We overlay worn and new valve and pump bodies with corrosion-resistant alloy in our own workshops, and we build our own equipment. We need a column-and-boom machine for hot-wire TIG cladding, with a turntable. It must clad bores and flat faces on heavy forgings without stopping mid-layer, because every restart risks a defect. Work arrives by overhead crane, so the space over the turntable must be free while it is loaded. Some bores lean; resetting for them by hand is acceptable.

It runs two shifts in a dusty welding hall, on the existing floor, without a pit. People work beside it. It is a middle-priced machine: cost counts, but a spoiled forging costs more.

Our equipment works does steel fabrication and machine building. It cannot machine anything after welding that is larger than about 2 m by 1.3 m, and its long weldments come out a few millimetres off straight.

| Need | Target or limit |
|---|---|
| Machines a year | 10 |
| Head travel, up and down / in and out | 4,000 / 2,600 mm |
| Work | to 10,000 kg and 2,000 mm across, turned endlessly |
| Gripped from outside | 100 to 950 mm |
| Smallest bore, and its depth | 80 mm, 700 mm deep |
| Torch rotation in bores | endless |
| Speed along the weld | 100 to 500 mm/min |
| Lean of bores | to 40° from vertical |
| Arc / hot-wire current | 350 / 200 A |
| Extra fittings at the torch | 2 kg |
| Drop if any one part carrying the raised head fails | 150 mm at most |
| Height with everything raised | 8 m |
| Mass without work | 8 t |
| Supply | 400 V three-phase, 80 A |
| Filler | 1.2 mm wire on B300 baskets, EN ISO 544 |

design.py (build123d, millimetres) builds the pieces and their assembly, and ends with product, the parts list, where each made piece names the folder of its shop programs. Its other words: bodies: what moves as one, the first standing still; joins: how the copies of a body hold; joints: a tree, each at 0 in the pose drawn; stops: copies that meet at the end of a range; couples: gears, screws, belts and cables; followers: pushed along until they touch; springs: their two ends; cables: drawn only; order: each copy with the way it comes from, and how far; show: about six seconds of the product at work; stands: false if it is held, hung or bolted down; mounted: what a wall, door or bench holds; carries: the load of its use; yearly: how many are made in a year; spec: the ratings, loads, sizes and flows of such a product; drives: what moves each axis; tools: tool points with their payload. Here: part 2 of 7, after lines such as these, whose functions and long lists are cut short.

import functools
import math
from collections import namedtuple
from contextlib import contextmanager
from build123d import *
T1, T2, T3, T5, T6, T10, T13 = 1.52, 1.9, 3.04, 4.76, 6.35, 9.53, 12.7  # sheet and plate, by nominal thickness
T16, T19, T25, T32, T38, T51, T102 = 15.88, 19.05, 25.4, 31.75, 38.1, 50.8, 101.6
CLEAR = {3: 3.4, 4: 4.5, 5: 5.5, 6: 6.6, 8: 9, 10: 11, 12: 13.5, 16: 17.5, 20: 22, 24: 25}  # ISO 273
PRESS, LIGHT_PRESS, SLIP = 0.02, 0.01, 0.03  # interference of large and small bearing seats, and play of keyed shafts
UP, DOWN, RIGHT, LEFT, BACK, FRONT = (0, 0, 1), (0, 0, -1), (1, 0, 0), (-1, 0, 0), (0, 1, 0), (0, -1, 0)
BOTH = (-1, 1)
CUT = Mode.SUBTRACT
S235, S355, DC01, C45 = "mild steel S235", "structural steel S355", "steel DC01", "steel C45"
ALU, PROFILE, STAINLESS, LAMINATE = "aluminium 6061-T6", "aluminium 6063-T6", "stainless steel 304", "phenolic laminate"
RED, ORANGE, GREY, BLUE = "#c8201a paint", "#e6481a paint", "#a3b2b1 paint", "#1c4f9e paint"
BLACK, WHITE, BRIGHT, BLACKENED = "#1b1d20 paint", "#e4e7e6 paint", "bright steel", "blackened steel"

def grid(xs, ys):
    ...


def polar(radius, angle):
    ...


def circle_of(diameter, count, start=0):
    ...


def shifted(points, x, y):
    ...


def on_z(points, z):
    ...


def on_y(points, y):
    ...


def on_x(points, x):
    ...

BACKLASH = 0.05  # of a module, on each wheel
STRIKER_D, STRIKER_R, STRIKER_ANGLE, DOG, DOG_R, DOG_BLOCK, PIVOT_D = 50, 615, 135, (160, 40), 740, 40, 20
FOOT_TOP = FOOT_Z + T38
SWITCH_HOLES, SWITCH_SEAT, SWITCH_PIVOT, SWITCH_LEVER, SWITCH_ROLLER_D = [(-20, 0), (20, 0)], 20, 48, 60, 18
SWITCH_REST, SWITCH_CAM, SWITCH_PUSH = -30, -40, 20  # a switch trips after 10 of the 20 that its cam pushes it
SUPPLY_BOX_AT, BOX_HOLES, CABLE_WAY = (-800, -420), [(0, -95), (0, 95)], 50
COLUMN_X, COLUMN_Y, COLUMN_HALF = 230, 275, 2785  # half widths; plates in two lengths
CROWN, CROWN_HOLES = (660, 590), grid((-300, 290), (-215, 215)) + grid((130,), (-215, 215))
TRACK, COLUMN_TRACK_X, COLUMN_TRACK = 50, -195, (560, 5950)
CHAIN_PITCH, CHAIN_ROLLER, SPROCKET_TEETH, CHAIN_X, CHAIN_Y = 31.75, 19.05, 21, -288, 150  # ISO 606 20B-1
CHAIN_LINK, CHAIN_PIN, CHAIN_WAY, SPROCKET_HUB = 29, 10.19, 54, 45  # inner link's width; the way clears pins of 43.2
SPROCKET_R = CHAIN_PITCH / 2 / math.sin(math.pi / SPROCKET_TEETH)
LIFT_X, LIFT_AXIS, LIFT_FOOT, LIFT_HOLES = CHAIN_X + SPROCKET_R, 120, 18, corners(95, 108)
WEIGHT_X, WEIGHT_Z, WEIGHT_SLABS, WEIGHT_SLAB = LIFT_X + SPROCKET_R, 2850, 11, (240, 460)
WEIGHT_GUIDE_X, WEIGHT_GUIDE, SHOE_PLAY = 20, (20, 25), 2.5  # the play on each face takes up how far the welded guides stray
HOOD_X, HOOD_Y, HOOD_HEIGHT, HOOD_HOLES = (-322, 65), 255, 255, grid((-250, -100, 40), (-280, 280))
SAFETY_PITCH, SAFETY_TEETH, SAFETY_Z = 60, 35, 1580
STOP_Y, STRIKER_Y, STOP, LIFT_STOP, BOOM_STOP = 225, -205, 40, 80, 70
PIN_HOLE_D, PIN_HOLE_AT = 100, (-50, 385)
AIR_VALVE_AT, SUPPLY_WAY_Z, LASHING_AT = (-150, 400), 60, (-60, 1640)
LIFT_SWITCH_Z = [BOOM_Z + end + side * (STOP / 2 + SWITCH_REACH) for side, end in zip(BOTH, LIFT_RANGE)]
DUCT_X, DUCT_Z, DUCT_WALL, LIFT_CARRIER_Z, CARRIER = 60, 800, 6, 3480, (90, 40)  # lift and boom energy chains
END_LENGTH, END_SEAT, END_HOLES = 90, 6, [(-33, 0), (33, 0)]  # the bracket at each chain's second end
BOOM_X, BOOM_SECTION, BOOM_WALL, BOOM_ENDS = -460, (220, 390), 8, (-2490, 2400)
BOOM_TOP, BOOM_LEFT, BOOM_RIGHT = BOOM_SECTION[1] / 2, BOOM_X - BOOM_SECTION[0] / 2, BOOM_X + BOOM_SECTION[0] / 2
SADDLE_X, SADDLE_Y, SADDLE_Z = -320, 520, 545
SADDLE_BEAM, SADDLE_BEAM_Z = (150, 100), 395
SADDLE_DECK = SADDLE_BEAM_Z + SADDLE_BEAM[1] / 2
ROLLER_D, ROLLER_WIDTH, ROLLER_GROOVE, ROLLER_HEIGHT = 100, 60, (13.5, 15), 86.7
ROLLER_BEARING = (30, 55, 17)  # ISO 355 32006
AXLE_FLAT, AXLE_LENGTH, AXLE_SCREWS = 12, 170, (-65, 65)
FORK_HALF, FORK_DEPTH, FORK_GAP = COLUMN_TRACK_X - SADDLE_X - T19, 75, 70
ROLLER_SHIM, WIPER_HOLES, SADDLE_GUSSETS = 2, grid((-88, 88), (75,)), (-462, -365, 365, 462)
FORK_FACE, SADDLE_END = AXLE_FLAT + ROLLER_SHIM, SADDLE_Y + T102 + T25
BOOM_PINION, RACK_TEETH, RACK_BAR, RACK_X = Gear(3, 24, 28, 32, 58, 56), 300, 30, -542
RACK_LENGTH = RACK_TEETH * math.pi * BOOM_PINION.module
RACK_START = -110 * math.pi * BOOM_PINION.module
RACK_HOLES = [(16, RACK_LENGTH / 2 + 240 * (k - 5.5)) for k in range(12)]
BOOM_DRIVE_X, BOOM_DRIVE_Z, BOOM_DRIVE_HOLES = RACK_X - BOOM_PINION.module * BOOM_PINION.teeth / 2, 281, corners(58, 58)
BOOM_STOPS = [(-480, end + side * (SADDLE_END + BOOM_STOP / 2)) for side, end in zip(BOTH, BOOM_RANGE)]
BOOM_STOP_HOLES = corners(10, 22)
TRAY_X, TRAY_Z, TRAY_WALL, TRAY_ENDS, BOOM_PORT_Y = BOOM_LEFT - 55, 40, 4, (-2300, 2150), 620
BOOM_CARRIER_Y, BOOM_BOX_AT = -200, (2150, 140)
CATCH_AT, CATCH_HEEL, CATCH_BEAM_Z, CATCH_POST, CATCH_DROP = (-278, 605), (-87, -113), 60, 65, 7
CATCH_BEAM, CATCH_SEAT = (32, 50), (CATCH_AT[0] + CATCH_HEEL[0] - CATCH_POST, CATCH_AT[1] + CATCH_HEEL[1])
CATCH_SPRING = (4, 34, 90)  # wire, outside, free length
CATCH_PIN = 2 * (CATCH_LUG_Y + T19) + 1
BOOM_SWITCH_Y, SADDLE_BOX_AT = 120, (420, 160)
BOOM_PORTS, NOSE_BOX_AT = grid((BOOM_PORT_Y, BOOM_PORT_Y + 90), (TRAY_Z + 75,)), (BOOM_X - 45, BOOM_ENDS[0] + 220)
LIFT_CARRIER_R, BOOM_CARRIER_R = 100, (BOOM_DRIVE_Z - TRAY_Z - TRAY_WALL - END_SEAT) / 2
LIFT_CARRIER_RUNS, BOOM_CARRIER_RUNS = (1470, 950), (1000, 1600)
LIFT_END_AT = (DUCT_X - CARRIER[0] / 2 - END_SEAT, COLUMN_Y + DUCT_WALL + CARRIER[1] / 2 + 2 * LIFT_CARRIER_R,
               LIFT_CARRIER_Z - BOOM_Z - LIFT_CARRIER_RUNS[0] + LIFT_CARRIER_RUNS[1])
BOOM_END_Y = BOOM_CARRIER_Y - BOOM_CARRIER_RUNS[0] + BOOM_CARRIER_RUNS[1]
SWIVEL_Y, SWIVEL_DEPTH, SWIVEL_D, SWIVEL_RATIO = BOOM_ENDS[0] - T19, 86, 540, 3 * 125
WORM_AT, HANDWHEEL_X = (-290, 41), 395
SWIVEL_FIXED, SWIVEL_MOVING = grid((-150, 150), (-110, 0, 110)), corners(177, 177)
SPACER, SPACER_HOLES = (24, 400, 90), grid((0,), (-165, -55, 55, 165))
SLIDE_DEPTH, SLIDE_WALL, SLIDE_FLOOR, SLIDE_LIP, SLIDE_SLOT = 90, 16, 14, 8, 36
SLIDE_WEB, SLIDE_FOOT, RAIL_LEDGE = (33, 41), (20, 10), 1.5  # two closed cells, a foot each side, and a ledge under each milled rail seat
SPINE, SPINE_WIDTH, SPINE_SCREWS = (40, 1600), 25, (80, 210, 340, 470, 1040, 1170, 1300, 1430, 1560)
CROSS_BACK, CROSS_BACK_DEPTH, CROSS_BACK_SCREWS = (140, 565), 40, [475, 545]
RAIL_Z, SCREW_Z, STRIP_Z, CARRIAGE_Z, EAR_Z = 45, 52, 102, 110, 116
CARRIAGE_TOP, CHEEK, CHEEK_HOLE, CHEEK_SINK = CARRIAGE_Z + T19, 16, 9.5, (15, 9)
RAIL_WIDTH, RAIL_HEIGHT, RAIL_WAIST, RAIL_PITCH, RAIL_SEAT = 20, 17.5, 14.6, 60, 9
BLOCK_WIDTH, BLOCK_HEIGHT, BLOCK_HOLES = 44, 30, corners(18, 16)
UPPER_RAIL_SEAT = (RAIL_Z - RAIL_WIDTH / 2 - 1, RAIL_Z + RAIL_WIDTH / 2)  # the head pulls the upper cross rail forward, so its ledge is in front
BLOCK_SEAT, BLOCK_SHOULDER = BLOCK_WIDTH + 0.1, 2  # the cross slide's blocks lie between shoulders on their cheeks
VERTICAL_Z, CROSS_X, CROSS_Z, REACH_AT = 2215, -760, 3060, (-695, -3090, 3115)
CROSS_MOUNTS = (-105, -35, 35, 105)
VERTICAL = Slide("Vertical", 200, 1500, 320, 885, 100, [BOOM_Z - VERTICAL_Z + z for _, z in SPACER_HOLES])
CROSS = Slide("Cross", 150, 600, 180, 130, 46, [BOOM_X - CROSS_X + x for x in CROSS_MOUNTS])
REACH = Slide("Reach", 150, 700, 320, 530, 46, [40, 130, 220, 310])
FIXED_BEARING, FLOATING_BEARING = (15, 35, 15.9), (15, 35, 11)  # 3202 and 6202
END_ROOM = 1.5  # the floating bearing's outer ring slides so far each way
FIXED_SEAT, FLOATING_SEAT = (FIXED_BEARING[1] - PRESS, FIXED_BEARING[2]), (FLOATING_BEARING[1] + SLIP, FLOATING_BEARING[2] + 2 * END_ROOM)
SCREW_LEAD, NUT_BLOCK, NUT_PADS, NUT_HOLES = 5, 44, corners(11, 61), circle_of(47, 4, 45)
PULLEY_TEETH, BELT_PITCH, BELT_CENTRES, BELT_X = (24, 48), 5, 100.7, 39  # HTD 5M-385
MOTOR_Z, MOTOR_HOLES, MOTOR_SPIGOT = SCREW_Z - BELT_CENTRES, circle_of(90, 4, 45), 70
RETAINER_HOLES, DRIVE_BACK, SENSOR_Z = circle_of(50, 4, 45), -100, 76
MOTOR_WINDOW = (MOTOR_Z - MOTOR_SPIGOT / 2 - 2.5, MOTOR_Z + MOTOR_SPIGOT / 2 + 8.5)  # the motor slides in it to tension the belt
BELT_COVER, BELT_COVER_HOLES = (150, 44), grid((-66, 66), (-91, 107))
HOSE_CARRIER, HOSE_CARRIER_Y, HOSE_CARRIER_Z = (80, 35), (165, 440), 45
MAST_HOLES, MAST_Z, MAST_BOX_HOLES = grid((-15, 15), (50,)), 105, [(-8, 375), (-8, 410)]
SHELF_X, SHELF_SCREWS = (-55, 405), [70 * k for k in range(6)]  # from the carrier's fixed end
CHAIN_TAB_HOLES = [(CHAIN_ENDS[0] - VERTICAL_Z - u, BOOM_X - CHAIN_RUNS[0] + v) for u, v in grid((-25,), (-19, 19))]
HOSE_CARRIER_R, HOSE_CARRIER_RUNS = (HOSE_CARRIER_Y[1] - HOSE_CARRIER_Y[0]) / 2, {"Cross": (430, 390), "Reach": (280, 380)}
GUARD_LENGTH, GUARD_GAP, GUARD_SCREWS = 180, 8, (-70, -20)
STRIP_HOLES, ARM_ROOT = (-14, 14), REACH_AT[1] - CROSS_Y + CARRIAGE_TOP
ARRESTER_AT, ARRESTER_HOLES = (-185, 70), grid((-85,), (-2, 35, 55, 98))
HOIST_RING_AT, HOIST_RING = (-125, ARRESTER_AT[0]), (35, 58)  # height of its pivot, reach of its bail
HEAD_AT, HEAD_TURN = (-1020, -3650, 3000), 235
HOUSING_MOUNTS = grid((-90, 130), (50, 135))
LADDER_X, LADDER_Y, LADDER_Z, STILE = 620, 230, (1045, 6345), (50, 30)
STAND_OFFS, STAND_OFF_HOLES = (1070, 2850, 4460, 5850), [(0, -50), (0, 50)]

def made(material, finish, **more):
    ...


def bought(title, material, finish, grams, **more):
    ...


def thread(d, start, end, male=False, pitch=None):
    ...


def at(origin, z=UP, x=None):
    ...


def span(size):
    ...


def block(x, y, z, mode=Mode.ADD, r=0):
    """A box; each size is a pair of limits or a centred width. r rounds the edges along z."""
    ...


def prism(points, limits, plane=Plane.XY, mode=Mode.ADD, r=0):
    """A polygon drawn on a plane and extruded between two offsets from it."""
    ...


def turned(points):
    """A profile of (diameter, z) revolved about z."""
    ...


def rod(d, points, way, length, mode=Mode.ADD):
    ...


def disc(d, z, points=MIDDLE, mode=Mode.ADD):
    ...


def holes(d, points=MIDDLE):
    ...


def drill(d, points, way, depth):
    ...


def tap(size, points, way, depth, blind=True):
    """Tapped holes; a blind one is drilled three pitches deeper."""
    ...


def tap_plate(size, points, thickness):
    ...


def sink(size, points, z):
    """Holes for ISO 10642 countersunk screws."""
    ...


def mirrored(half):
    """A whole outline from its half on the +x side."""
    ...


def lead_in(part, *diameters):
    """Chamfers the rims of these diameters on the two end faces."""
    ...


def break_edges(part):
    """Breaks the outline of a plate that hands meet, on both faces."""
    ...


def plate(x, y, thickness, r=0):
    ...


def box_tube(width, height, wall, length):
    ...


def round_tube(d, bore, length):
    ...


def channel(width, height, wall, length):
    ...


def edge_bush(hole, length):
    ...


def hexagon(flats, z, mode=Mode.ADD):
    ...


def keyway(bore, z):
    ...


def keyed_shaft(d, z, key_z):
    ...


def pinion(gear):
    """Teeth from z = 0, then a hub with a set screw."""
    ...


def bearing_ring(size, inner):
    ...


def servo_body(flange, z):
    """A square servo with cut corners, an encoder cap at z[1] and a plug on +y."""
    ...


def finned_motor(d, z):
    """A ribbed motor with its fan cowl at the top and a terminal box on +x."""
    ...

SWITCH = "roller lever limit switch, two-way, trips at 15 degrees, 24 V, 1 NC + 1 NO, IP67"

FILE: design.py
@bought(SWITCH, "zinc", "zinc steel", 30)
def make_switch_lever():
    with BuildPart() as lever:
        turned([(0, 4), (12, 4), (12, 8), (7, 8), (7, 22), (14, 22), (14, 27), (0, 27)])
        block((0, SWITCH_LEVER + 4), 8, (22, 27), r=3)
        disc(SWITCH_ROLLER_D, (12, 24), [(SWITCH_LEVER, 0)])
    return lever.part


@bought("weld-on earth stud M6 with ring lug and nut", "steel", "zinc steel", 9)
def make_earth_stud():
    with BuildPart() as stud:
        turned([(0, 0), (12, 0), (12, 3), (6, 3), (6, 14), (0, 14)])
        hexagon(10, (3, 8))
    return stud.part


def junction_box(width, height):
    with BuildPart() as box:
        block(width, 160, (0, height - 15), r=8)
        block(width + 4, 164, (height - 15, height), r=10)  # lid
        block(30, 215, (0, 4), r=5)
        holes(CLEAR[6], BOX_HOLES)
    return box.part


@bought("junction box 100 x 160 x 150 with terminals and glands, 400 V 80 A, IP65", "steel", RED, 1800)
def make_junction_box():
    return junction_box(100, 150)


@bought("hand pendant with emergency stop, 2 NC, two jog levers and 12 m of lead, 24 V", "ABS", GREY, 700)
def make_pendant():
    with BuildPart() as pendant:
        block(170, 90, (0, 70), r=8)
        disc(12, (70, 115), [(-55, 0), (0, 0)])
        disc(22, (70, 88), [(52, 0)])
        disc(40, (88, 100), [(52, 0)])
    return pendant.part


@bought("air filter regulator with 3/2 solenoid valve, 24 V 3 W, 6 bar", "aluminium", BLACK, 700)
def make_air_valve():
    with BuildPart() as valve:
        block(30, 215, (0, 4), r=5)
        block(60, (-10, 40), (4, 65))
        rod(40, [(0, -75, 38)], BACK, 155)
        rod(36, [(0, 15, 65)], UP, 18)  # gauge
        holes(CLEAR[6], BOX_HOLES)
    return valve.part


# ---------------------------------------------------------------- column and lift

@made(S235, RED)
def make_column_lower_face():
    with BuildPart() as face:
        prism([(-COLUMN_X, 0), (COLUMN_X + 105, 0), (COLUMN_X + 15, 225), (COLUMN_X, 225), (COLUMN_X, COLUMN_HALF), (-COLUMN_X, COLUMN_HALF)], (0, T13))
        break_edges(face)
        holes(PIN_HOLE_D, [PIN_HOLE_AT])  # for the counterweight's transport pin
    return face.part


@bought("push-in blanking plug for a 100 hole", "rubber", "black rubber", 45)
def make_column_plug():
    with BuildPart() as plug:  # keeps hands from the counterweight
        add(edge_bush(PIN_HOLE_D, T13))
        disc(PIN_HOLE_D, (0, 2))
    return plug.part


@made(S235, RED)
def make_column_upper_face():
    with BuildPart() as face:
        prism([(-COLUMN_X, 0), (COLUMN_X, 0), (COLUMN_X, COLUMN_HALF - 200), (CROWN[0] / 2 - 5, COLUMN_HALF - 15),
               (CROWN[0] / 2 - 5, COLUMN_HALF), (-COLUMN_X, COLUMN_HALF)], (0, T13))
        break_edges(face)
    return face.part


def column_side(level, ladder):
    start = FOOT_TOP + level * COLUMN_HALF
    with BuildPart() as side:
        block(2 * (COLUMN_Y - T13), (0, COLUMN_HALF), (0, T13))
        if ladder:
            for y, z in grid((-LADDER_Y, LADDER_Y), STAND_OFFS[2 * level:2 * level + 2]):
                tap_plate(12, shifted(STAND_OFF_HOLES, y, z - start), T13)
            if not level:
                tap_plate(6, shifted(BOX_HOLES, *AIR_VALVE_AT), T13)
        else:
            tap_plate(5, [(STRIKER_Y + BOTH[level] * SWITCH_CAM, LIFT_SWITCH_Z[level] - start + u) for u, _ in SWITCH_HOLES], T13)
            if not level:
                holes(CABLE_WAY, [(0, SUPPLY_WAY_Z)])  # way of the supply cable
    return side.part


@made(S235, RED)
def make_column_lower_left():
    return column_side(0, ladder=False)


@made(S235, RED)
def make_column_upper_left():
    return column_side(1, ladder=False)


@made(S235, RED)
def make_column_lower_right():
    return column_side(0, ladder=True)


@made(S235, RED)
def make_column_upper_right():
    return column_side(1, ladder=True)


def track(length):
    """Of drawn, hardened and tempered bar; the second of a pair is set from the first by a gauge and welded in stitches. A roller presses with up to 30 kN."""
    with BuildPart() as bar:
        hexagon(TRACK, (0, length))
    return bar.part


@made("alloy steel 42CrMo4", BRIGHT)
def make_column_track():
    return track(COLUMN_TRACK[1] - COLUMN_TRACK[0])


@made(S235, BRIGHT)
def make_weight_guide():
    return plate(*WEIGHT_GUIDE, 2 * COLUMN_HALF - 100)


@made(S355, RED)
def make_safety_rack():
    tooth = [(10, 0), (10, 28), (24, 48), (24, SAFETY_PITCH)]
    with BuildPart() as rack:
        prism([(0, 0), *[(-x, z + k * SAFETY_PITCH) for k in range(SAFETY_TEETH) for x, z in tooth], (0, SAFETY_TEETH * SAFETY_PITCH)], (0, T19))
    return rack.part


@made(S235, RED)
def make_lift_stop():
    return plate(STOP, LIFT_STOP, 100)


@made(S235, RED)
def make_lashing_lug():
    with BuildPart() as lug:
        prism([(0, -32), (22, -32), (36, -18), (36, 18), (22, 32), (0, 32)], (0, T10))
        holes(14, [(18, 0)])
    return lug.part


@made(S235, RED)
def make_column_duct():
    with BuildPart() as duct:
        add(channel(110, 40, DUCT_WALL, 5000))
        tap(5, [(v, DUCT_WALL, LIFT_CARRIER_Z - DUCT_Z - u) for u, v in tab_holes(CARRIER)], FRONT, DUCT_WALL, blind=False)
    return duct.part


def chain_ways():
    for side in BOTH:
        block((CHAIN_X - 22, WEIGHT_X + 22), (side * CHAIN_Y - CHAIN_WAY / 2, side * CHAIN_Y + CHAIN_WAY / 2), (0, T19), CUT, r=10)


@made(S235, RED)
def make_column_flange():
    with BuildPart() as flange:
        block(*CROWN, (0, T19), r=15)
        block((WEIGHT_X - 130, WEIGHT_X + 130), 2 * (COLUMN_Y - T13), (0, T19), CUT)  # the counterweight goes in here
        chain_ways()
        tap_plate(16, CROWN_HOLES, T19)
    return flange.part


@made(S235, RED)
def make_crown_plate():
    with BuildPart() as crown:
        block(*CROWN, (0, T19), r=15)
        chain_ways()
        holes(CLEAR[16], CROWN_HOLES)
        tap_plate(16, shifted(LIFT_HOLES, LIFT_X, 0), T19)
        tap_plate(6, HOOD_HOLES, T19)
    return crown.part


LIFT_DRIVE = "servo gear motor 3 kW 400 V 1500 rpm with brake and absolute encoder, planetary and bevel reducer 500:1, 1800 N m"


@bought(LIFT_DRIVE, "cast iron", RED, 95000)
def make_lift_gearbox():
    with BuildPart() as case:
        block(240, 250, (0, LIFT_FOOT), r=10)
        prism(mirrored([(115, 5), (115, 235)]), 170, Plane.XZ, r=40)
        rod(130, [(0, -98, LIFT_AXIS)], BACK, 196)
        for d, start, length in ((190, 115, 190), (215, 305, 30), (160, 335, 150), (200, 485, 20)):
            rod(d, [(start, 0, LIFT_AXIS)], RIGHT, length)
        drill(60.2, [(0, -98, LIFT_AXIS)], BACK, 196)
        holes(CLEAR[16], LIFT_HOLES)
    return case.part


@bought(LIFT_DRIVE, "aluminium", "#2470c0 paint", 19000)
def make_lift_motor():
    with BuildPart() as motor:
        disc(200, (0, 14))
        finned_motor(165, (14, 300))
    return motor.part


@bought(LIFT_DRIVE, "steel", BRIGHT, 5000)
def make_lift_shaft():
    with BuildPart() as shaft:
        disc(60, 2 * (CHAIN_Y - SPROCKET_HUB))  # the sprockets stop on its shoulders
        for side in BOTH:
            keyed_shaft(50, (0, side * (CHAIN_Y + 12)), (side * 108, side * (CHAIN_Y + 8)))
    return shaft.part


@bought("sprocket 20B-1, 21 teeth, bore 50, keyway", "steel C45", "steel", 5600)
def make_lift_sprocket():
    with BuildPart() as sprocket:
        disc(2 * SPROCKET_R + 15, 18)
        disc(95, (9, SPROCKET_HUB))
        holes(CHAIN_ROLLER + 1, circle_of(2 * SPROCKET_R, SPROCKET_TEETH))
        holes(26, circle_of(2 * SPROCKET_R + 16, SPROCKET_TEETH))
        holes(50)
        keyway(50, (-9, SPROCKET_HUB))
        tap(8, [(-47.5, 0, 28)], RIGHT, 24, blind=False)
    return sprocket.part


def folded(line, thickness, limits, plane, radius=None):
    """A sheet bent along a middle line, with this inside radius or one of its thickness."""
    low, high = span(limits)
    with BuildSketch(plane.offset(low), mode=Mode.PRIVATE) as section:
        with BuildLine() as middle:
            FilletPolyline(*line, radius=(radius or thickness) + thickness / 2)
        trace(middle.line, thickness)
    extrude(section.sketch, high - low, dir=plane.z_dir)


@made(DC01, RED)
def make_hood():
    with BuildPart() as hood:  # its roof lies on z = 0
        foot = T3 - HOOD_HEIGHT + T3 / 2
        folded(mirrored([(CROWN[1] / 2, foot), (HOOD_Y - T3 / 2, foot), (HOOD_Y - T3 / 2, T3 / 2)]), T3, HOOD_X, Plane.YZ)
        holes(CLEAR[6], HOOD_HOLES)
    return hood.part


@made(DC01, RED)
def make_hood_end():
    return plate(2 * HOOD_Y, (0, HOOD_HEIGHT), T3, r=2 * T3)


@made(S235, BLACK)
def make_weight_slab():
    with BuildPart() as slab:
        block(*WEIGHT_SLAB, (0, T102), r=20)
        holes(CLEAR[24], grid((0,), (-CHAIN_Y, CHAIN_Y)))
    return slab.part


@made("acetal (POM)", "white plastic")
def make_weight_shoe():
    inside, x, half = COLUMN_Y - T13, WEIGHT_GUIDE_X - WEIGHT_X, WEIGHT_GUIDE[0] / 2 + SHOE_PLAY
    with BuildPart() as shoe:
        block(WEIGHT_SLAB[0] + 2 * SHOE_PLAY, 2 * inside - 16, (0, T13), r=10)
        for side in BOTH:
            block((x - half, x + half), (side * (inside - WEIGHT_GUIDE[1] - SHOE_PLAY), side * inside), (0, T13), CUT)
        holes(CLEAR[24], grid((0,), (-CHAIN_Y, CHAIN_Y)))
    return shoe.part


def chain_anchor(size, length):
    with BuildPart() as anchor:  # its fork takes an inner link of ISO 606 20B-1
        block(30, 50, (0, 52))
        block(30, CHAIN_LINK + 0.6, (20, 52), CUT)
        rod(CHAIN_PIN, [(0, -25, 36)], BACK, 50)
        disc(size, (-length, 0))
        thread(size, (0, 0, 60 - length), (0, 0, -length), male=True)
    return anchor.part


@bought("chain anchor 20B with tie rod M24 x 1195", "steel", "zinc steel", 4400)
def make_weight_anchor():
    return chain_anchor(24, 1195)


@bought("chain anchor 20B with stud M16 x 85", "steel", "zinc steel", 440)
def make_saddle_anchor():
    return chain_anchor(16, 85)


def carrier(section, radius, runs, pitch=0):
    """A cable carrier lying in xy: one run ends at the origin, and the bend on +x leads to the other at y = 2 radius.
    It rolls between two screwed end brackets; it is drawn stiff and as one with the first of them."""
    width, thick = section

    def band(depth, half_width, mode):
        with BuildSketch(mode=Mode.PRIVATE) as side:
            with BuildLine() as middle:
                Line((0, 0), (runs[0], 0))
                CenterArc((runs[0], radius), radius, -90, 180)
                Line((runs[0], 2 * radius), (runs[0] - runs[1], 2 * radius))
            trace(middle.line, depth)
        extrude(side.sketch, half_width, both=True, mode=mode)
        return middle.wire()

    path = band(thick, width / 2, Mode.ADD)
    band(thick - 7, width / 2 - 4, CUT)
    if pitch:
        count = int(path.length / pitch)
        links = [at(path @ ((k + 0.5) / count), UP, path % ((k + 0.5) / count)) for k in range(count)]
        with Locations(*links):
            Box(0.45 * pitch, thick + 8, width - 8, mode=CUT)  # windows between the cross bars
        with Locations(*[link * Pos(0, 0, side * width / 2) for link in links for side in BOTH]):
            Cylinder(11, 3, mode=CUT)
        with Locations(*[link * Pos(0, 0, side * (width / 2 - 1)) for link in links for side in BOTH]):
            Cylinder(8, 2)  # link pins


def carrier_tab(section, side=1, size=6):
    """The end bracket, on the inner face of the run or on the outer."""
    face = side * section[1] / 2
    block((-45, 2), (face - side * 3, face), section[0])
    drill(CLEAR[size], on_y(tab_holes(section), face), (0, -side, 0), 3)


def tab_holes(section):
    return grid((-25,), (8 - section[0] / 2, section[0] / 2 - 8))


def carrier_end(width, cheeks):
    """The second end bracket: it lies on z = 0, and the last link hangs between its cheeks on pins that are left out."""
    with BuildPart() as end:
        block(END_LENGTH, width + 6, (0, END_SEAT - 0.1))
        for side in cheeks:
            block(END_LENGTH, (side * (width / 2 + 0.1), side * (width / 2 + 3)), (0, END_SEAT + 30))
        tap_plate(6, END_HOLES, END_SEAT - 0.1)
    return end.part


@bought("side-fixing end bracket for energy chain 33 x 82", "steel", BLACKENED, 250)
def make_lift_carrier_end():
    return carrier_end(CARRIER[1], [1])


@bought("end bracket for energy chain 33 x 82", "steel", BLACKENED, 520)
def make_boom_carrier_end():
    return carrier_end(CARRIER[0], BOTH)


@bought("energy chain 33 x 82, R100, for 4,000 of travel, with one end bracket", "PA6-GF30", "black plastic", 2700)
def make_lift_carrier():
    with BuildPart() as chain:
        carrier(CARRIER, LIFT_CARRIER_R, LIFT_CARRIER_RUNS, 70)
        carrier_tab(CARRIER, side=-1, size=5)
    return chain.part


@bought("energy chain 33 x 82, R115, for 2,600 of travel, with one end bracket", "PA6-GF30", "black plastic", 2900)
def make_boom_carrier():
    with BuildPart() as chain:
        carrier(CARRIER, BOOM_CARRIER_R, BOOM_CARRIER_RUNS, 70)
        carrier_tab(CARRIER)
    return chain.part


# ---------------------------------------------------------------- saddle

@made(S235, RED)
def make_saddle_plate():
    with BuildPart() as saddle:
        block(2 * SADDLE_Y, 2 * SADDLE_Z, (0, T19))
        tap_plate(5, [(side * BOOM_SWITCH_Y + u, side * SWITCH_CAM) for side in BOTH for u, _ in SWITCH_HOLES], T19)
        tap_plate(6, shifted(BOX_HOLES, *SADDLE_BOX_AT), T19)
        block((300, 440), (290, 338), (0, T19), CUT, r=20)  # cable way
        block(CATCH_PIN - 0.6, (SADDLE_DECK, SADDLE_Z), (0, T19), CUT)  # for the catch and its lugs
    return saddle.part


@made(S235, RED)
def make_saddle_gusset():
    height = SADDLE_Z - SADDLE_DECK
    with BuildPart() as gusset:  # leads a lift roller's load into the beam
        prism([(0, 0), (130, 0), (130, 15), (15, height), (0, height)], (0, T19))
    return gusset.part


@made(S235, RED)
def make_saddle_beam():
    return box_tube(*SADDLE_BEAM, 8, 2 * (SADDLE_Y - T10))


@made(S235, RED)
def make_saddle_beam_cap():
    return plate(*SADDLE_BEAM, T10, r=16)


@made(S235, RED)
def make_roller_fork():
    with BuildPart() as fork:  # the axle lies along x at the origin, the track on -y
        block(2 * FORK_HALF, (FORK_FACE, FORK_FACE + FORK_DEPTH), T102)
        block(FORK_GAP, (0, ROLLER_D / 2 + 4), T102, CUT)
        drill(CLEAR[12], [(x, FORK_FACE, 0) for x in AXLE_SCREWS], BACK, FORK_DEPTH)
        tap(10, on_z(WIPER_HOLES, T102 / 2), DOWN, 20)
    return fork.part


def fork_cover(thickness):
    tip = TRACK - ROLLER_HEIGHT + 2
    with BuildPart() as wiper:
        block(2 * FORK_HALF, (10 - ROLLER_HEIGHT, FORK_FACE + FORK_DEPTH), (0, thickness), r=5)
        prism(mirrored([(16, tip), (32, tip - 27), (32, -ROLLER_HEIGHT)]), (0, thickness), mode=CUT)
        holes(CLEAR[10], WIPER_HOLES)
    return wiper.part


@made(S235, RED)
def make_track_wiper():
    return fork_cover(T6)


@made(S235, RED)
def make_stop_plate():
    return fork_cover(T25)


@bought("laminated peel shim 40 x 24 x 2, in layers of 0.05", "steel", "steel", 13)
def make_roller_shim():
    with BuildPart() as shim:  # sets the roller on its track
        block(40, 24, (0, ROLLER_SHIM))
        holes(CLEAR[12])
    return shim.part


@bought("shim ring pack 30 x 40, 5 thick, in steps of 0.05", "steel", "steel", 21)
def make_roller_spacer():
    return round_tube(40, ROLLER_BEARING[0] + 0.2, (FORK_GAP - ROLLER_WIDTH) / 2)  # backs a cone and sets its end play


@made("alloy steel 42CrMo4", BLACKENED)
def make_roller():
    (floor, depth), seat, width, half = ROLLER_GROOVE, ROLLER_BEARING[1] - PRESS, ROLLER_BEARING[2], ROLLER_WIDTH / 2
    side = [(seat - 6, half - width), (seat, half - width), (seat, half), (ROLLER_D, half),
            (ROLLER_D, floor + depth * math.tan(math.radians(30))), (ROLLER_D - 2 * depth, floor)]
    with BuildPart() as roller:
        turned(side + [(d, -z) for d, z in side[::-1]])
        lead_in(roller, seat, ROLLER_D)
    return roller.part


@made("alloy steel 42CrMo4", BLACKENED)
def make_roller_axle():
    d = ROLLER_BEARING[0] + PRESS
    with BuildPart() as axle:
        disc(d, AXLE_LENGTH)
        disc(d + 6, ROLLER_WIDTH - 2 * ROLLER_BEARING[2])
        lead_in(axle, d)
        for side in BOTH:
            block(d, (AXLE_FLAT, d), (side * (FORK_GAP / 2 - 2), side * AXLE_LENGTH), CUT)
        tap(12, [(0, AXLE_FLAT, z) for z in AXLE_SCREWS], FRONT, AXLE_FLAT + d / 2, blind=False)
    return axle.part


@bought("taper roller bearing 32006, 30 x 55 x 17, sealed", "bearing steel", "steel", 70)
def make_roller_bearing_cone():
    return bearing_ring(ROLLER_BEARING, inner=True)


@bought("taper roller bearing 32006, 30 x 55 x 17, sealed", "bearing steel", "steel", 100)
def make_roller_bearing_cup():
    return bearing_ring(ROLLER_BEARING, inner=False)


@made(S235, RED)
def make_boom_drive_plate():
    with BuildPart() as shelf:
        block((TRAY_X - 55, SADDLE_X), (BOOM_CARRIER_Y, 110), (0, T19))
        holes(111, [(BOOM_DRIVE_X, 0)])
        tap_plate(10, shifted(BOOM_DRIVE_HOLES, BOOM_DRIVE_X, 0), T19)
        tap_plate(6, [(TRAY_X + v, BOOM_CARRIER_Y - u) for u, v in tab_holes(CARRIER)], T19)
    return shelf.part


@made(S235, RED)
def make_boom_drive_rib():
    return plate((-SADDLE_BEAM[0], 0), (BOOM_DRIVE_Z, SADDLE_DECK - SADDLE_BEAM[1]), T13)


@made(S235, RED)
def make_lift_striker():
    return plate(STOP, STOP, 60)


@made(S235, RED)
def make_carrier_arm():
    return box_tube(40, 40, 4, LIFT_END_AT[0] - T6 - SADDLE_X - T19)


@made(S235, RED)
def make_carrier_arm_plate():
    with BuildPart() as seat:  # takes the moving end of the lift's energy chain
        block(END_LENGTH, 56, (0, T6), r=5)
        holes(CLEAR[6], END_HOLES)
    return seat.part


@made(S355, RED)
def make_catch_lug():
    foot = SADDLE_DECK - CATCH_AT[1]
    with BuildPart() as lug:
        prism([(-82, foot), (-23, foot), (20, -40), (20, 12), (8, 26), (-20, 26), (-82, -90)], (0, T19))
        holes(PIVOT_D + 0.5)
    return lug.part


def catch_holes():
    holes(PIVOT_D + 0.5)
    with Locations((CHAIN_X - CATCH_AT[0], CATCH_BEAM_Z - 0.3)):
        Box(CATCH_BEAM[0] + 0.6, CATCH_BEAM[1] + 0.6, 3 * T19, mode=CUT)


@made(S355, BLACK)
def make_catch():
    """The chains hold its heel on the post. When they go slack the spring swings its toe into the rack, and the saddle's weight drives it home."""
    heel = CATCH_HEEL[0]
    with BuildPart() as catch:
        prism([(heel, -136), (20, -149), (20, -126), (8, -105), (20, -10), (20, 105), (-46, 105), (-46, 0), (heel, -90)], (0, T19))
        catch_holes()
    return catch.part


@made(S355, BLACK)
def make_catch_arm():
    with BuildPart() as arm:
        block((-46, 24), (-30, 105), (0, T19), r=10)
        catch_holes()
    return arm.part


@made("alloy steel 42CrMo4", BLACKENED)
def make_catch_pin():
    with BuildPart() as pin:  # its washers seat on its own ends, so it cannot draw the lugs together
        disc(PIVOT_D, CATCH_PIN)
        for side in BOTH:
            tap(10, [(0, 0, side * CATCH_PIN / 2)], (0, 0, -side), 20)
    return pin.part


@made(S355, BLACK)
def make_catch_beam():
    with BuildPart() as beam:
        block(CATCH_BEAM[0], 2 * CHAIN_Y + 60, CATCH_BEAM[1])
        holes(CLEAR[16], grid((0,), (-CHAIN_Y, CHAIN_Y)))
    return beam.part


@made(S235, RED)
def make_catch_post():
    with BuildPart() as post:
        disc(20, (0, CATCH_POST))
    return post.part


@made(S235, RED)
def make_catch_seat():
    return plate(60, (0, 75), T13)


@made("spring steel", BLACKENED)
def make_catch_spring():
    return round_tube(CATCH_SPRING[1], CATCH_SPRING[1] - 2 * CATCH_SPRING[0], CATCH_POST)  # a coil, drawn as the room that it takes


BOOM_DRIVE = "servo gear motor 1 kW 400 V 3000 rpm with brake and absolute encoder, planetary reducer 100:1, 290 N m"


@bought(BOOM_DRIVE, "steel", BLACK, 15000)
def make_boom_gear_motor():
    with BuildPart() as unit:
        disc(110, (-5, 0))
        block(142, 142, (0, 15), r=10)
        disc(120, (15, 130))
        block(130, 130, (130, 160), r=12)
        servo_body(130, (160, 340))
        disc(BOOM_PINION.bore + 0.2, (-5, 60), mode=CUT)
        disc(CLEAR[10], (0, 15), BOOM_DRIVE_HOLES, CUT)
    return unit.part


@bought(BOOM_DRIVE, "steel", BRIGHT, 880)
def make_boom_shaft():
    end = BOOM_TOP + 2 - BOOM_DRIVE_Z
    with BuildPart() as shaft:
        keyed_shaft(BOOM_PINION.bore, (end, 59.9), (end + 3, end + 53))
    return shaft.part


@made(C45, BLACKENED)
def make_boom_pinion():
    return pinion(BOOM_PINION)


# ---------------------------------------------------------------- boom and swivel

@made(S235, RED)
def make_boom():
    with BuildPart() as boom:  # along y, about its own middle line
        with Locations(at((0, BOOM_ENDS[1], 0), FRONT)):
            add(box_tube(*BOOM_SECTION, BOOM_WALL, BOOM_ENDS[1] - BOOM_ENDS[0]))
        tap(8, on_z(shifted(RACK_HOLES, RACK_X - BOOM_X, RACK_START), BOOM_TOP), DOWN, BOOM_WALL, blind=False)
        tap(8, [(x + u - BOOM_X, y + v, -BOOM_TOP) for x, y in BOOM_STOPS for u, v in BOOM_STOP_HOLES], UP, BOOM_WALL, blind=False)
        tap(6, on_z(shifted(BOX_HOLES, NOSE_BOX_AT[0] - BOOM_X, NOSE_BOX_AT[1]), BOOM_TOP), DOWN, BOOM_WALL, blind=False)
        tap(6, [(BOOM_LEFT - BOOM_X, BOOM_BOX_AT[0] + v, BOOM_BOX_AT[1]) for _, v in BOX_HOLES], RIGHT, BOOM_WALL, blind=False)
        drill(CABLE_WAY, on_x(BOOM_PORTS, BOOM_LEFT - BOOM_X), RIGHT, BOOM_WALL)  # cable ways
        drill(CABLE_WAY, [(NOSE_BOX_AT[0] - BOOM_X, NOSE_BOX_AT[1] + y, BOOM_TOP) for y in (-40, 40)], DOWN, BOOM_WALL)
    return boom.part


@bought("push-in edge bush for a 50 hole, 46 bore", "rubber", "black rubber", 7)
def make_cable_bush():
    return edge_bush(CABLE_WAY, BOOM_WALL)


@made("alloy steel 42CrMo4", BRIGHT)
def make_boom_track():
    return track(BOOM_ENDS[1] - BOOM_ENDS[0] - 20)

@made(S235, RED)
def make_boom_nose_plate():
    with BuildPart() as nose:
        block(360, 420, (0, T19), r=30)
        holes(CLEAR[16], SWIVEL_FIXED)
    return nose.part


@made(S235, RED)
def make_boom_tail_plate():
    return plate(*BOOM_SECTION, T6, r=2 * BOOM_WALL)


@made(S235, RED)
def make_boom_tray():
    with BuildPart() as tray:
        add(channel(110, 40, TRAY_WALL, TRAY_ENDS[1] - TRAY_ENDS[0]))
        drill(CLEAR[6], [(0, 0, TRAY_ENDS[1] - BOOM_END_Y + u) for u, _ in END_HOLES], BACK, TRAY_WALL)
    return tray.part


@made(S235, RED)
def make_boom_cam():
    return plate(STOP, STOP, 20)


@made(S235, BLACK)
def make_boom_stop():
    with BuildPart() as stop:
        block(STOP, BOOM_STOP, (0, STOP))
        holes(CLEAR[8], BOOM_STOP_HOLES)
    return stop.part


@made(C45, BRIGHT)
def make_boom_rack():
    module, slope = BOOM_PINION.module, math.tan(math.radians(20))
    half = (math.pi / 4 + BACKLASH / 2) * module
    gap = [(x * module, side * (half - x * module * slope)) for x, side in ((-1, -1), (1.25, -1), (1.25, 1), (-1, 1))]
    teeth = [(2 * module, 0), (-module, 0), *[p for k in range(RACK_TEETH) for p in shifted(gap, 0, (k + 0.5) * math.pi * module)],
             (-module, RACK_LENGTH), (2 * module, RACK_LENGTH)]
    with BuildPart() as rack:  # pitch line on x = 0, teeth toward -x
        block((2 * module, RACK_BAR - module), (0, RACK_LENGTH), (0, RACK_BAR))
        holes(CLEAR[8], RACK_HOLES)
        extrude(Face(Wire.make_polygon(teeth)), RACK_BAR, dir=UP)
    return rack.part


SWIVEL = "slewing drive 540, self-locking worm reducer 125:1 with a planetary input stage 3:1"


@bought(SWIVEL, "cast iron", BLACK, 42000)
def make_swivel_housing():
    with BuildPart() as housing:
        block(470, (WORM_AT[0] - 45, WORM_AT[0] + 80), (0, SWIVEL_DEPTH - 4), r=12)
        disc(SWIVEL_D - 60, (0, 20))
        disc(SWIVEL_D + 3, (20, SWIVEL_DEPTH), mode=CUT)
        disc(440, (20, SWIVEL_DEPTH - 4))
        holes(250)
        drill(39.8, [(-215, *WORM_AT)], RIGHT, 430)
        rod(76, [(235, *WORM_AT)], RIGHT, 40)  # input stage
        drill(20.2, [(215, *WORM_AT)], RIGHT, 60)
        tap(16, on_z(SWIVEL_FIXED, 0), UP, 32)
    return housing.part


@bought(SWIVEL, "steel", "steel", 28000)
def make_swivel_ring():
    with BuildPart() as ring:
        disc(SWIVEL_D, (20.1, SWIVEL_DEPTH))
        holes(440.2)
        tap(16, on_z(SWIVEL_MOVING, SWIVEL_DEPTH), DOWN, 32)
    return ring.part


@bought(SWIVEL, "steel", BLACKENED, 4000)
def make_swivel_worm():
    with BuildPart() as worm:
        for z in ((-214.9, -190), (-8, 8), (190, 214.9)):
            disc(39.6, z)
        disc(38, 400)
        keyed_shaft(20, (0, HANDWHEEL_X + 15), (HANDWHEEL_X - 15, HANDWHEEL_X + 12))
    return worm.part


@bought("spoked handwheel DIN 950, 200, bore 20 with keyway", "cast iron", "chrome", 1500)
def make_handwheel():
    with BuildPart() as wheel:
        Torus(90, 10)
        disc(40, (-20, 15))
        with PolarLocations(52, 3, 60):
            Box(74, 14, 9)
        holes(20)
        keyway(20, (-20, 15))
        tap(8, [(0, 20, -13)], FRONT, 12, blind=False)
    return wheel.part


@made(S235, RED)
def make_swivel_plate():
    with BuildPart() as swivel:
        block(420, 420, (0, T19), r=8)
        holes(CLEAR[16], SWIVEL_MOVING)
        tap_plate(12, SPACER_HOLES, T19)
        tap_plate(8, [p for side in BOTH for p in shifted(SPACER_HOLES, side * foot_y(VERTICAL), 0)], T19)
    return swivel.part


@made(ALU, RED)
def make_slide_spacer():
    with BuildPart() as spacer:
        block(SPACER[0], SPACER[1], (0, SPACER[2]))
        holes(CLEAR[8], SPACER_HOLES)
    return spacer.part


@made(S235, RED)
def make_slide_spine():
    with BuildPart() as spine:  # bright flat bar on edge: it keeps the vertical slide straight under the overhung head
        block(SPINE, SPINE_WIDTH, (-SPACER[2], 0))
        holes(CLEAR[12], grid(VERTICAL.mounts, (0,)))
        tap(12, [(x, 0, 0) for x in SPINE_SCREWS], DOWN, 20)
    return spine.part


@made(ALU, RED)
def make_cross_back():
    with BuildPart() as back:  # carries the cross slide's twist to the vertical carriage
        block(CROSS_BACK, 200, (0, CROSS_BACK_DEPTH))
        holes(CLEAR[8], foot_holes(CROSS))
        tap(8, on_z(foot_holes(CROSS, CROSS_BACK_SCREWS), CROSS_BACK_DEPTH), DOWN, 23)
    return back.part


# ---------------------------------------------------------------- the three slides

def slide_length(slide):
    return slide.stroke + slide.carriage


def rail_holes(slide):
    count = (slide_length(slide) - 20) // RAIL_PITCH + 1
    return [slide_length(slide) / 2 + RAIL_PITCH * (k - (count - 1) / 2) for k in range(count)]


def end_holes(slide):
    y = (slide.width - SLIDE_WALL) / 2
    return grid((-y, y), (14, 76))


def block_places(slide):
    return (40 - slide.carriage / 2, slide.carriage / 2 - 40)


def cheek_y(slide):
    return slide.width / 2 + BLOCK_HEIGHT + CHEEK / 2


def foot_y(slide):
    return (slide.width + SLIDE_FOOT[0]) / 2


def foot_holes(slide, places=None):
    return grid(places or slide.mounts, (-foot_y(slide), foot_y(slide)))


def shelf_at(slide):
    moving, fixed = HOSE_CARRIER_RUNS[slide.name]
    return slide.at + 25 + moving - fixed


def cheek_screws(slide):
    return (18 - slide.carriage / 2, -28, 28, slide.carriage / 2 - 18)


def sensor_side(slide):
    return 1 if slide is VERTICAL else -1


def sensor_targets(slide):
    """Two screw heads, each of which the sensor meets 4 before the carriage meets its stop."""
    return [(slide.carriage / 2 + x, sensor_side(slide) * slide.width / 2, SENSOR_Z) for x in (0, slide.stroke)]


def slide_section(slide):
    """The extrusion's outline, before the rail seats are milled."""
    half, lip, (foot, sole) = slide.width / 2, SLIDE_DEPTH - SLIDE_LIP, SLIDE_FOOT
    return mirrored([(half + foot, 0), (half + foot, sole), (half + RAIL_LEDGE, sole), (half + RAIL_LEDGE, SLIDE_DEPTH - 3 - RAIL_LEDGE), (half - 3, SLIDE_DEPTH),
                     (SLIDE_SLOT / 2, SLIDE_DEPTH), (SLIDE_SLOT / 2, lip), (SLIDE_WEB[0], lip), (SLIDE_WEB[0], SLIDE_FLOOR)])


def slide_cells(slide):
    inner, outer, lip = SLIDE_WEB[1], slide.width / 2 - SLIDE_WALL, SLIDE_DEPTH - SLIDE_LIP
    return [[(side * inner, SLIDE_FLOOR), (side * outer, SLIDE_FLOOR), (side * outer, lip), (side * inner, lip)] for side in BOTH]


def slide_profile(slide):
    length, half = slide_length(slide), slide.width / 2
    with BuildPart() as body:
        prism(slide_section(slide), (0, length), Plane.YZ)
        for side, cell in zip(BOTH, slide_cells(slide)):
            prism(cell, (0, length), Plane.YZ, CUT)
            seat = UPPER_RAIL_SEAT if slide is CROSS and side > 0 else (RAIL_Z - RAIL_WIDTH / 2, SLIDE_DEPTH)
            block((0, length), (side * half, side * (half + 5)), seat, CUT)
            tap(5, [(x, side * half, RAIL_Z) for x in rail_holes(slide)], (0, -side, 0), SLIDE_WALL, blind=False)
        tap(5, sensor_targets(slide), (0, -sensor_side(slide), 0), SLIDE_WALL, blind=False)
        tap(8, on_x(end_holes(slide), 0), RIGHT, 20)
        tap(8, on_x(end_holes(slide), length), LEFT, 28)
        holes(CLEAR[8], foot_holes(slide, slide.mounts + CROSS_BACK_SCREWS * (slide is CROSS)))
        if slide is VERTICAL:
            holes(CLEAR[12], grid([*slide.mounts, *SPINE_SCREWS], (0,)))
            tap(6, on_z(CHAIN_TAB_HOLES, 0), UP, SLIDE_FLOOR, blind=False)
        if slide is REACH:
            tap(8, [(shelf_at(slide) + x, foot_y(slide), 0) for x in SHELF_SCREWS], UP, SLIDE_FOOT[1], blind=False)
    return body.part


@made(PROFILE, ORANGE)
def make_vertical_profile():
    return slide_profile(VERTICAL)


@made(PROFILE, RED)
def make_cross_profile():
    return slide_profile(CROSS)


@made(PROFILE, RED)
def make_reach_profile():
    return slide_profile(REACH)


def rail_section(play=0):
    wide, waist, high = RAIL_WIDTH / 2 + play, RAIL_WAIST / 2 + play, RAIL_HEIGHT
    return mirrored([(wide, 0), (wide, high * 0.45), (waist, high * 0.58), (waist, high * 0.68), (wide, high * 0.8), (wide, high + play)])


def rail(slide):
    with BuildPart() as bar:
        prism(rail_section(), (0, slide_length(slide)), Plane.YZ)
        with Locations(*[(x, 0, RAIL_HEIGHT) for x in rail_holes(slide)]):
            CounterBoreHole(3, 4.75, RAIL_HEIGHT - RAIL_SEAT)
    return bar.part


GUIDE = "profile rail and carriage 20, standard, cut to length, 17.8 kN"


@bought(GUIDE, "bearing steel", "ground steel", 4020)
def make_vertical_rail():
    return rail(VERTICAL)


@bought(GUIDE, "bearing steel", "ground steel", 1720)
def make_cross_rail():
    return rail(CROSS)


@bought(GUIDE, "bearing steel", "ground steel", 2250)
def make_reach_rail():
    return rail(REACH)


@bought(GUIDE, "bearing steel", "ground steel", 300)
def make_rail_block():
    with BuildPart() as runner:
        block(50.5, BLOCK_WIDTH, (4.6, BLOCK_HEIGHT))
        block(77.5, 42.6, (4.6, BLOCK_HEIGHT - 1.3))  # end caps
        prism(rail_section(0.1), 80, Plane.YZ, CUT)
        tap(5, on_z(BLOCK_HOLES, BLOCK_HEIGHT), DOWN, 8, blind=False)
    return runner.part


def ball_screw(slide):
    length = slide_length(slide)
    with BuildPart() as screw:  # z from the profile's idle end
        disc(15, (0, length + T19 + 9))
        disc(15 + LIGHT_PRESS, (END_ROOM - T19, length + T19 - 0.5))
        disc(20, (END_ROOM + FLOATING_BEARING[2] - T19, length + T19 - FIXED_BEARING[2]))
        keyed_shaft(12, (length, length + BELT_X + 18), (length + BELT_X - 8, length + BELT_X + 16))
        thread(15, (0, 0, length + T19), (0, 0, length + T19 + 9), male=True, pitch=1)
    return screw.part


BALL_SCREW = "ball screw and nut 20 x 5, cut to length, ends machined, 15.2 kN"


@bought(BALL_SCREW, "bearing steel", BRIGHT, 4400)
def make_vertical_ball_screw():
    return ball_screw(VERTICAL)


@bought(BALL_SCREW, "bearing steel", BRIGHT, 1950)
def make_cross_ball_screw():
    return ball_screw(CROSS)


@bought(BALL_SCREW, "bearing steel", BRIGHT, 2500)
def make_reach_ball_screw():
    return ball_screw(REACH)


@bought(BALL_SCREW, "bearing steel", "grey steel", 330)
def make_ball_nut():
    with BuildPart() as nut:
        disc(58, (-10, 0))
        block(58, 44, (-10, 0), Mode.INTERSECT)
        disc(35.96, (0, 41))
        holes(20.4)
        holes(CLEAR[6], NUT_HOLES)
    return nut.part


@made(ALU, "aluminium")
def make_nut_block():
    top, wing, neck = CARRIAGE_Z, SLIDE_DEPTH + 1.5, SLIDE_DEPTH - SLIDE_LIP - 5
    with BuildPart() as nut:  # its wings reach out under the cover strip
        prism(mirrored([(30, 28), (30, neck), (15, neck), (15, wing), (70, wing), (70, top), (54, top), (54, STRIP_Z - 2)]), NUT_BLOCK, Plane.YZ)
        fillet([e for e in nut.edges().filter_by(Axis.X) if abs(e.center().Y) < 16 or abs(e.center().Z - STRIP_Z) < 4], 6.5)
        drill(36, [(-NUT_BLOCK / 2, 0, SCREW_Z)], RIGHT, NUT_BLOCK)
        tap(6, on_x(shifted(NUT_HOLES, 0, SCREW_Z), -NUT_BLOCK / 2), RIGHT, 14)
        tap(6, on_z(NUT_PADS, top), DOWN, top - wing, blind=False)
    return nut.part


def end_plate(slide, back, seat):
    """Drawn across the slide, with z pointing away from the profile. Its ears stop the carriage."""
    half, notch = slide.width / 2, slide.cover / 2 + 8
    prism(mirrored([(half, back), (half, EAR_Z), (notch, EAR_Z), (notch, STRIP_Z)]), (0, T19))
    holes(25, [(0, SCREW_Z)])
    disc(seat[0], (T19 - seat[1], T19), [(0, SCREW_Z)], CUT)
    tap(5, [(x, STRIP_Z, T19 / 2) for x in STRIP_HOLES], FRONT, 12)


def idle_plate(slide):
    with BuildPart() as idle:
        end_plate(slide, 0, FLOATING_SEAT)
        holes(CLEAR[8], end_holes(slide))
        tap_plate(5, shifted(RETAINER_HOLES, 0, SCREW_Z), T19)
    return idle.part


def drive_plate(slide):
    with BuildPart() as drive:
        end_plate(slide, DRIVE_BACK, FIXED_SEAT)
        holes(CLEAR[8], end_holes(slide))
        disc(13.5, (T19 - 8.5, T19), end_holes(slide), CUT)
        block(MOTOR_SPIGOT + 0.6, MOTOR_WINDOW, (0, T19), CUT, r=3)
        tap_plate(5, shifted(RETAINER_HOLES, 0, SCREW_Z) + BELT_COVER_HOLES, T19)
        if slide is VERTICAL:
            tap_plate(8, ARRESTER_HOLES, T19)
        else:
            for side in BOTH:
                tap(5, [(side * slide.width / 2, z, T19 / 2) for z in GUARD_SCREWS], (-side, 0, 0), 10)
    return drive.part


@made(ALU, RED)
def make_wide_idle_plate():
    return idle_plate(VERTICAL)


@made(ALU, RED)
def make_idle_plate():
    return idle_plate(CROSS)


@made(ALU, BLACK)
def make_wide_drive_plate():
    return drive_plate(VERTICAL)


@made(ALU, BLACK)
def make_drive_plate():
    return drive_plate(CROSS)


@made(S235, BLACKENED)
def make_motor_nut_plate():
    with BuildPart() as nuts:
        block(96, 80, (0, T6), r=6)
        holes(46)
        block(30, (0, 40), (0, T6), CUT)  # lets a key reach the pulley's set screw
        tap_plate(5, MOTOR_HOLES, T6)
    return nuts.part


@made(S235, BLACKENED)
def make_bearing_retainer():
    with BuildPart() as retainer:
        disc(66, (0, T3))
        holes(30)
        holes(CLEAR[5], RETAINER_HOLES)
    return retainer.part


@bought("double-row angular contact bearing 3202-2RS, 15 x 35 x 15.9", "bearing steel", "steel", 24)
def make_fixed_bearing_inner():
    return bearing_ring(FIXED_BEARING, inner=True)


@bought("double-row angular contact bearing 3202-2RS, 15 x 35 x 15.9", "bearing steel", "steel", 42)
def make_fixed_bearing_outer():
    return bearing_ring(FIXED_BEARING, inner=False)


@bought("ball bearing 6202-2RS, 15 x 35 x 11", "bearing steel", "steel", 16)
def make_floating_bearing_inner():
    return bearing_ring(FLOATING_BEARING, inner=True)


@bought("ball bearing 6202-2RS, 15 x 35 x 11", "bearing steel", "steel", 29)
def make_floating_bearing_outer():
    return bearing_ring(FLOATING_BEARING, inner=False)


def lock_nut(d, pitch, outside, height):
    with BuildPart() as nut:
        turned([(d, 0), ((d + outside) / 2 + 1, 0), (outside, height / 4), (outside, height), (d, height)])
        with PolarLocations(outside / 2, 4):
            Box(outside / 12, outside / 9, 2 * height, mode=CUT)
        thread(d, (0, 0, 0), (0, 0, height), pitch=pitch)
    return nut.part


@bought("slotted lock nut KMK 2 with locking insert, M15 x 1", "steel", "steel", 18)
def make_screw_lock_nut():
    return lock_nut(15, 1, 25, 9)


SERVO = "AC servo motor 80 flange, 750 W 230 V, 2.39 N m, 3000 rpm, with 24 V brake and absolute encoder"


@bought(SERVO, "aluminium", BLACK, 3000)
def make_slide_servo():
    with BuildPart() as servo:
        block(80, 80, (-8, 0), r=5)
        disc(MOTOR_SPIGOT - 0.04, (0, 3))
        servo_body(80, (-8, -165))
        disc(13, (-165, -8), MOTOR_HOLES, CUT)
        holes(CLEAR[5], MOTOR_HOLES)
        disc(19.2, (-130, 3), mode=CUT)
        disc(41, (-90.1, -19.9), mode=CUT)
    return servo.part


@bought(SERVO, "steel", BRIGHT, 800)
def make_slide_servo_rotor():
    with BuildPart() as rotor:
        keyed_shaft(19, (-129, 45), (22, 43))
        disc(40, (-90, -20))
    return rotor.part


def pulley_radius(teeth):
    return teeth * BELT_PITCH / 2 / math.pi - 0.57


def pulley(teeth, bore):
    radius = pulley_radius(teeth)
    with BuildPart() as wheel:
        disc(2 * radius, 17)
        holes(3.1, circle_of(2 * radius - 1.2, teeth))
        for side in BOTH:
            disc(2 * radius + 6, (side * 8.5, side * 10))
        disc(bore + 14, (10, 18))
        holes(bore)
        keyway(bore, (-10, 18))
        tap(5, [(0, bore / 2 + 7, 14)], FRONT, 8, blind=False)
    return wheel.part


@bought("timing pulley HTD 5M, 24 teeth, 15 mm belt, bore 19, keyway", "aluminium", "aluminium", 52)
def make_motor_pulley():
    return pulley(PULLEY_TEETH[0], 19)


@bought("timing pulley HTD 5M, 48 teeth, 15 mm belt, bore 12, keyway", "aluminium", "aluminium", 230)
def make_screw_pulley():
    return pulley(PULLEY_TEETH[1], 12)


@bought("timing belt HTD 5M, 15 wide, endless, 385 long, 77 teeth", "rubber", "black rubber", 16)
def make_slide_belt():
    with BuildPart() as belt:
        for grow, mode in ((2, Mode.ADD), (0.02, CUT)):
            small, large = (pulley_radius(teeth) + grow for teeth in PULLEY_TEETH)
            lean = -math.degrees(math.asin((large - small) / BELT_CENTRES))
            disc(2 * large, 15, mode=mode)
            disc(2 * small, 15, [(0, -BELT_CENTRES)], mode)
            prism(mirrored([*shifted([polar(small, lean)], 0, -BELT_CENTRES), polar(large, lean)]), 15, mode=mode)
    return belt.part


@made("PA12", "#1b1d20 plastic")
def make_belt_cover():
    width, depth = BELT_COVER
    with BuildPart() as cover:
        block(width, (DRIVE_BACK, EAR_Z), (0, depth), r=4)
        block(width - 6, (DRIVE_BACK + 3, EAR_Z - 3), (0, depth - 3), CUT)
        disc(16, (0, depth), BELT_COVER_HOLES)
        holes(5.8, BELT_COVER_HOLES)
        disc(10, (depth - 6, depth), BELT_COVER_HOLES, CUT)
    return cover.part


def strip_screws(slide):
    return grid((-T19 / 2, slide_length(slide) + T19 / 2), STRIP_HOLES)


def cover_strip(slide):
    with BuildPart() as strip:
        block((-T19, slide_length(slide) + T19), slide.cover, (0, T1))
        break_edges(strip)
        holes(CLEAR[5], strip_screws(slide))
    return strip.part


@made(STAINLESS, "stainless steel")
def make_vertical_strip():
    return cover_strip(VERTICAL)


@made(STAINLESS, "stainless steel")
def make_cross_strip():
    return cover_strip(CROSS)


@made(STAINLESS, "stainless steel")
def make_reach_strip():
    return cover_strip(REACH)


def strip_clamp(slide):
    with BuildPart() as clamp:
        block(T19 - 1, slide.cover + 8, (0, T3), r=2)
        holes(CLEAR[5], grid((0,), STRIP_HOLES))
    return clamp.part


@made(STAINLESS, "stainless steel")
def make_wide_strip_clamp():
    return strip_clamp(VERTICAL)


@made(STAINLESS, "stainless steel")
def make_strip_clamp():
    return strip_clamp(CROSS)


def cheek_holes(slide):
    return [(x + u, RAIL_Z + v) for x in block_places(slide) for u, v in BLOCK_HOLES]


def cheek(slide, shoulder=0):
    inner = -CHEEK / 2 - shoulder
    with BuildPart() as side:
        block(slide.carriage, (inner, CHEEK / 2), (CARRIAGE_Z - 90, CARRIAGE_Z))
        if shoulder:
            block(slide.carriage, (inner, -CHEEK / 2), (RAIL_Z - BLOCK_SEAT / 2, RAIL_Z + BLOCK_SEAT / 2), CUT)
        drill(CLEAR[5], on_y(cheek_holes(slide), CHEEK / 2), FRONT, CHEEK)
        drill(9, [(0, CHEEK / 2, SENSOR_Z)], FRONT, CHEEK + shoulder)
        tap(6, on_y(MAST_HOLES, CHEEK / 2), FRONT, CHEEK, blind=False)
        tap(8, [(x, 0, CARRIAGE_Z) for x in cheek_screws(slide)], DOWN, 20)
    return side.part


@made(ALU, BLACK)
def make_long_cheek():
    return cheek(VERTICAL)


@made(ALU, RED)
def make_short_cheek():
    return cheek(CROSS, BLOCK_SHOULDER)


def carriage_plate(slide, size=0, mounts=()):
    """The cheeks find their own width on the rail blocks: their screws have 0.75 of room each way and are tightened last."""
    screws = grid(cheek_screws(slide), (-cheek_y(slide), cheek_y(slide)))
    with BuildPart() as table:
        block(slide.carriage, 2 * cheek_y(slide) + CHEEK + 10, (0, T19), r=3)
        if slide is VERTICAL:
            block((-slide.carriage / 2, HOIST_RING_AT[0] + 35), (HOIST_RING_AT[1] - 25, 0), (0, T19), r=10)  # ear for the load arrester
            tap_plate(12, [HOIST_RING_AT], T19)
        holes(CHEEK_HOLE, screws)
        disc(CHEEK_SINK[0], (T19 - CHEEK_SINK[1], T19), screws, CUT)
        sink(6, NUT_PADS, T19)
        if mounts:
            tap_plate(size, mounts, T19)
    return table.part


@made(ALU, RED)
def make_vertical_carriage():
    return carriage_plate(VERTICAL, 8, grid([CROSS_Z - VERTICAL_Z - VERTICAL.at + side * foot_y(CROSS) for side in BOTH], CROSS_MOUNTS))


@made(S355, RED)
def make_cross_carriage():
    return carriage_plate(CROSS)


@made(ALU, BLACK)
def make_reach_carriage():
    return carriage_plate(REACH, 10, [(REACH_AT[1] - REACH.at - HEAD_AT[1] - y, HEAD_AT[2] + z - REACH_AT[2]) for y, z in HOUSING_MOUNTS])


@made(S355, RED)
def make_reach_arm():
    with BuildPart() as arm:
        prism([(ARM_ROOT, -150), (ARM_ROOT + 30, -150), (350, -100), (350, 100), (20, 100), (-35, 45), (ARM_ROOT, 45)], (0, T25))
        tap_plate(8, foot_holes(REACH), T25)
    return arm.part


@made(S355, RED)
def make_reach_gusset():
    with BuildPart() as gusset:
        prism([(ARM_ROOT, -T25), (330, -T25), (330, -T25 - 15), (ARM_ROOT + 20, -145), (ARM_ROOT, -145)], (0, T13))
    return gusset.part


@bought("inductive travel sensor, range 4, 24 V PNP NC, with M8 plug", "PBT", "#27408b plastic", 30)
def make_slide_sensor():
    probe = MAST_HOLES[0][1] - SENSOR_Z
    with BuildPart() as sensor:
        block(46, 20, (0, 10), r=3)
        block(14, (probe - 7, 0), (0, 10), r=3)
        disc(8, (7 - CHEEK - BLOCK_HEIGHT, 0), [(0, probe)])
        rod(9, [(0, 10, 5)], BACK, 16)
        holes(CLEAR[6], [(x, 0) for x, _ in MAST_HOLES])
    return sensor.part


@made(S235, RED)
def make_carrier_mast():
    foot, top = cheek_y(CROSS) + CHEEK / 2, HOSE_CARRIER_Y[1]
    with BuildPart() as mast:  # its web lies on z = 0
        folded([(foot + T6 / 2, -70), (foot + T6 / 2, T6 / 2), (top - T6 / 2, T6 / 2), (top - T6 / 2, 2 - MAST_Z)], T6, 50, Plane.YZ, T10)
        drill(CLEAR[6], on_y(shifted(MAST_HOLES, 0, -MAST_Z), foot), BACK, T6)
        tap(6, [(0, top, HOSE_CARRIER_Z - MAST_Z + v) for _, v in tab_holes(HOSE_CARRIER)], FRONT, T6, blind=False)
        tap_plate(6, MAST_BOX_HOLES, T6)
    return mast.part


@made(DC01, RED)
def make_carrier_shelf():
    top = HOSE_CARRIER_Y[0] - END_SEAT
    with BuildPart() as shelf:  # lies on the slide's upper foot
        folded([(foot_y(CROSS) - 8, T3 / 2), (top - T3 / 2, T3 / 2), (top - T3 / 2, SLIDE_DEPTH - SLIDE_FOOT[1])], T3, SHELF_X, Plane.YZ)
        holes(CLEAR[8], grid(SHELF_SCREWS, (foot_y(CROSS),)))
        drill(CLEAR[6], on_y(shifted(END_HOLES, 0, HOSE_CARRIER_Z - SLIDE_FOOT[1]), top), FRONT, T3)
    return shelf.part


@bought("end bracket for closed cable carrier 35 x 80", "steel", "#4b5153 paint", 470)
def make_hose_carrier_end():
    return carrier_end(HOSE_CARRIER[0], BOTH)
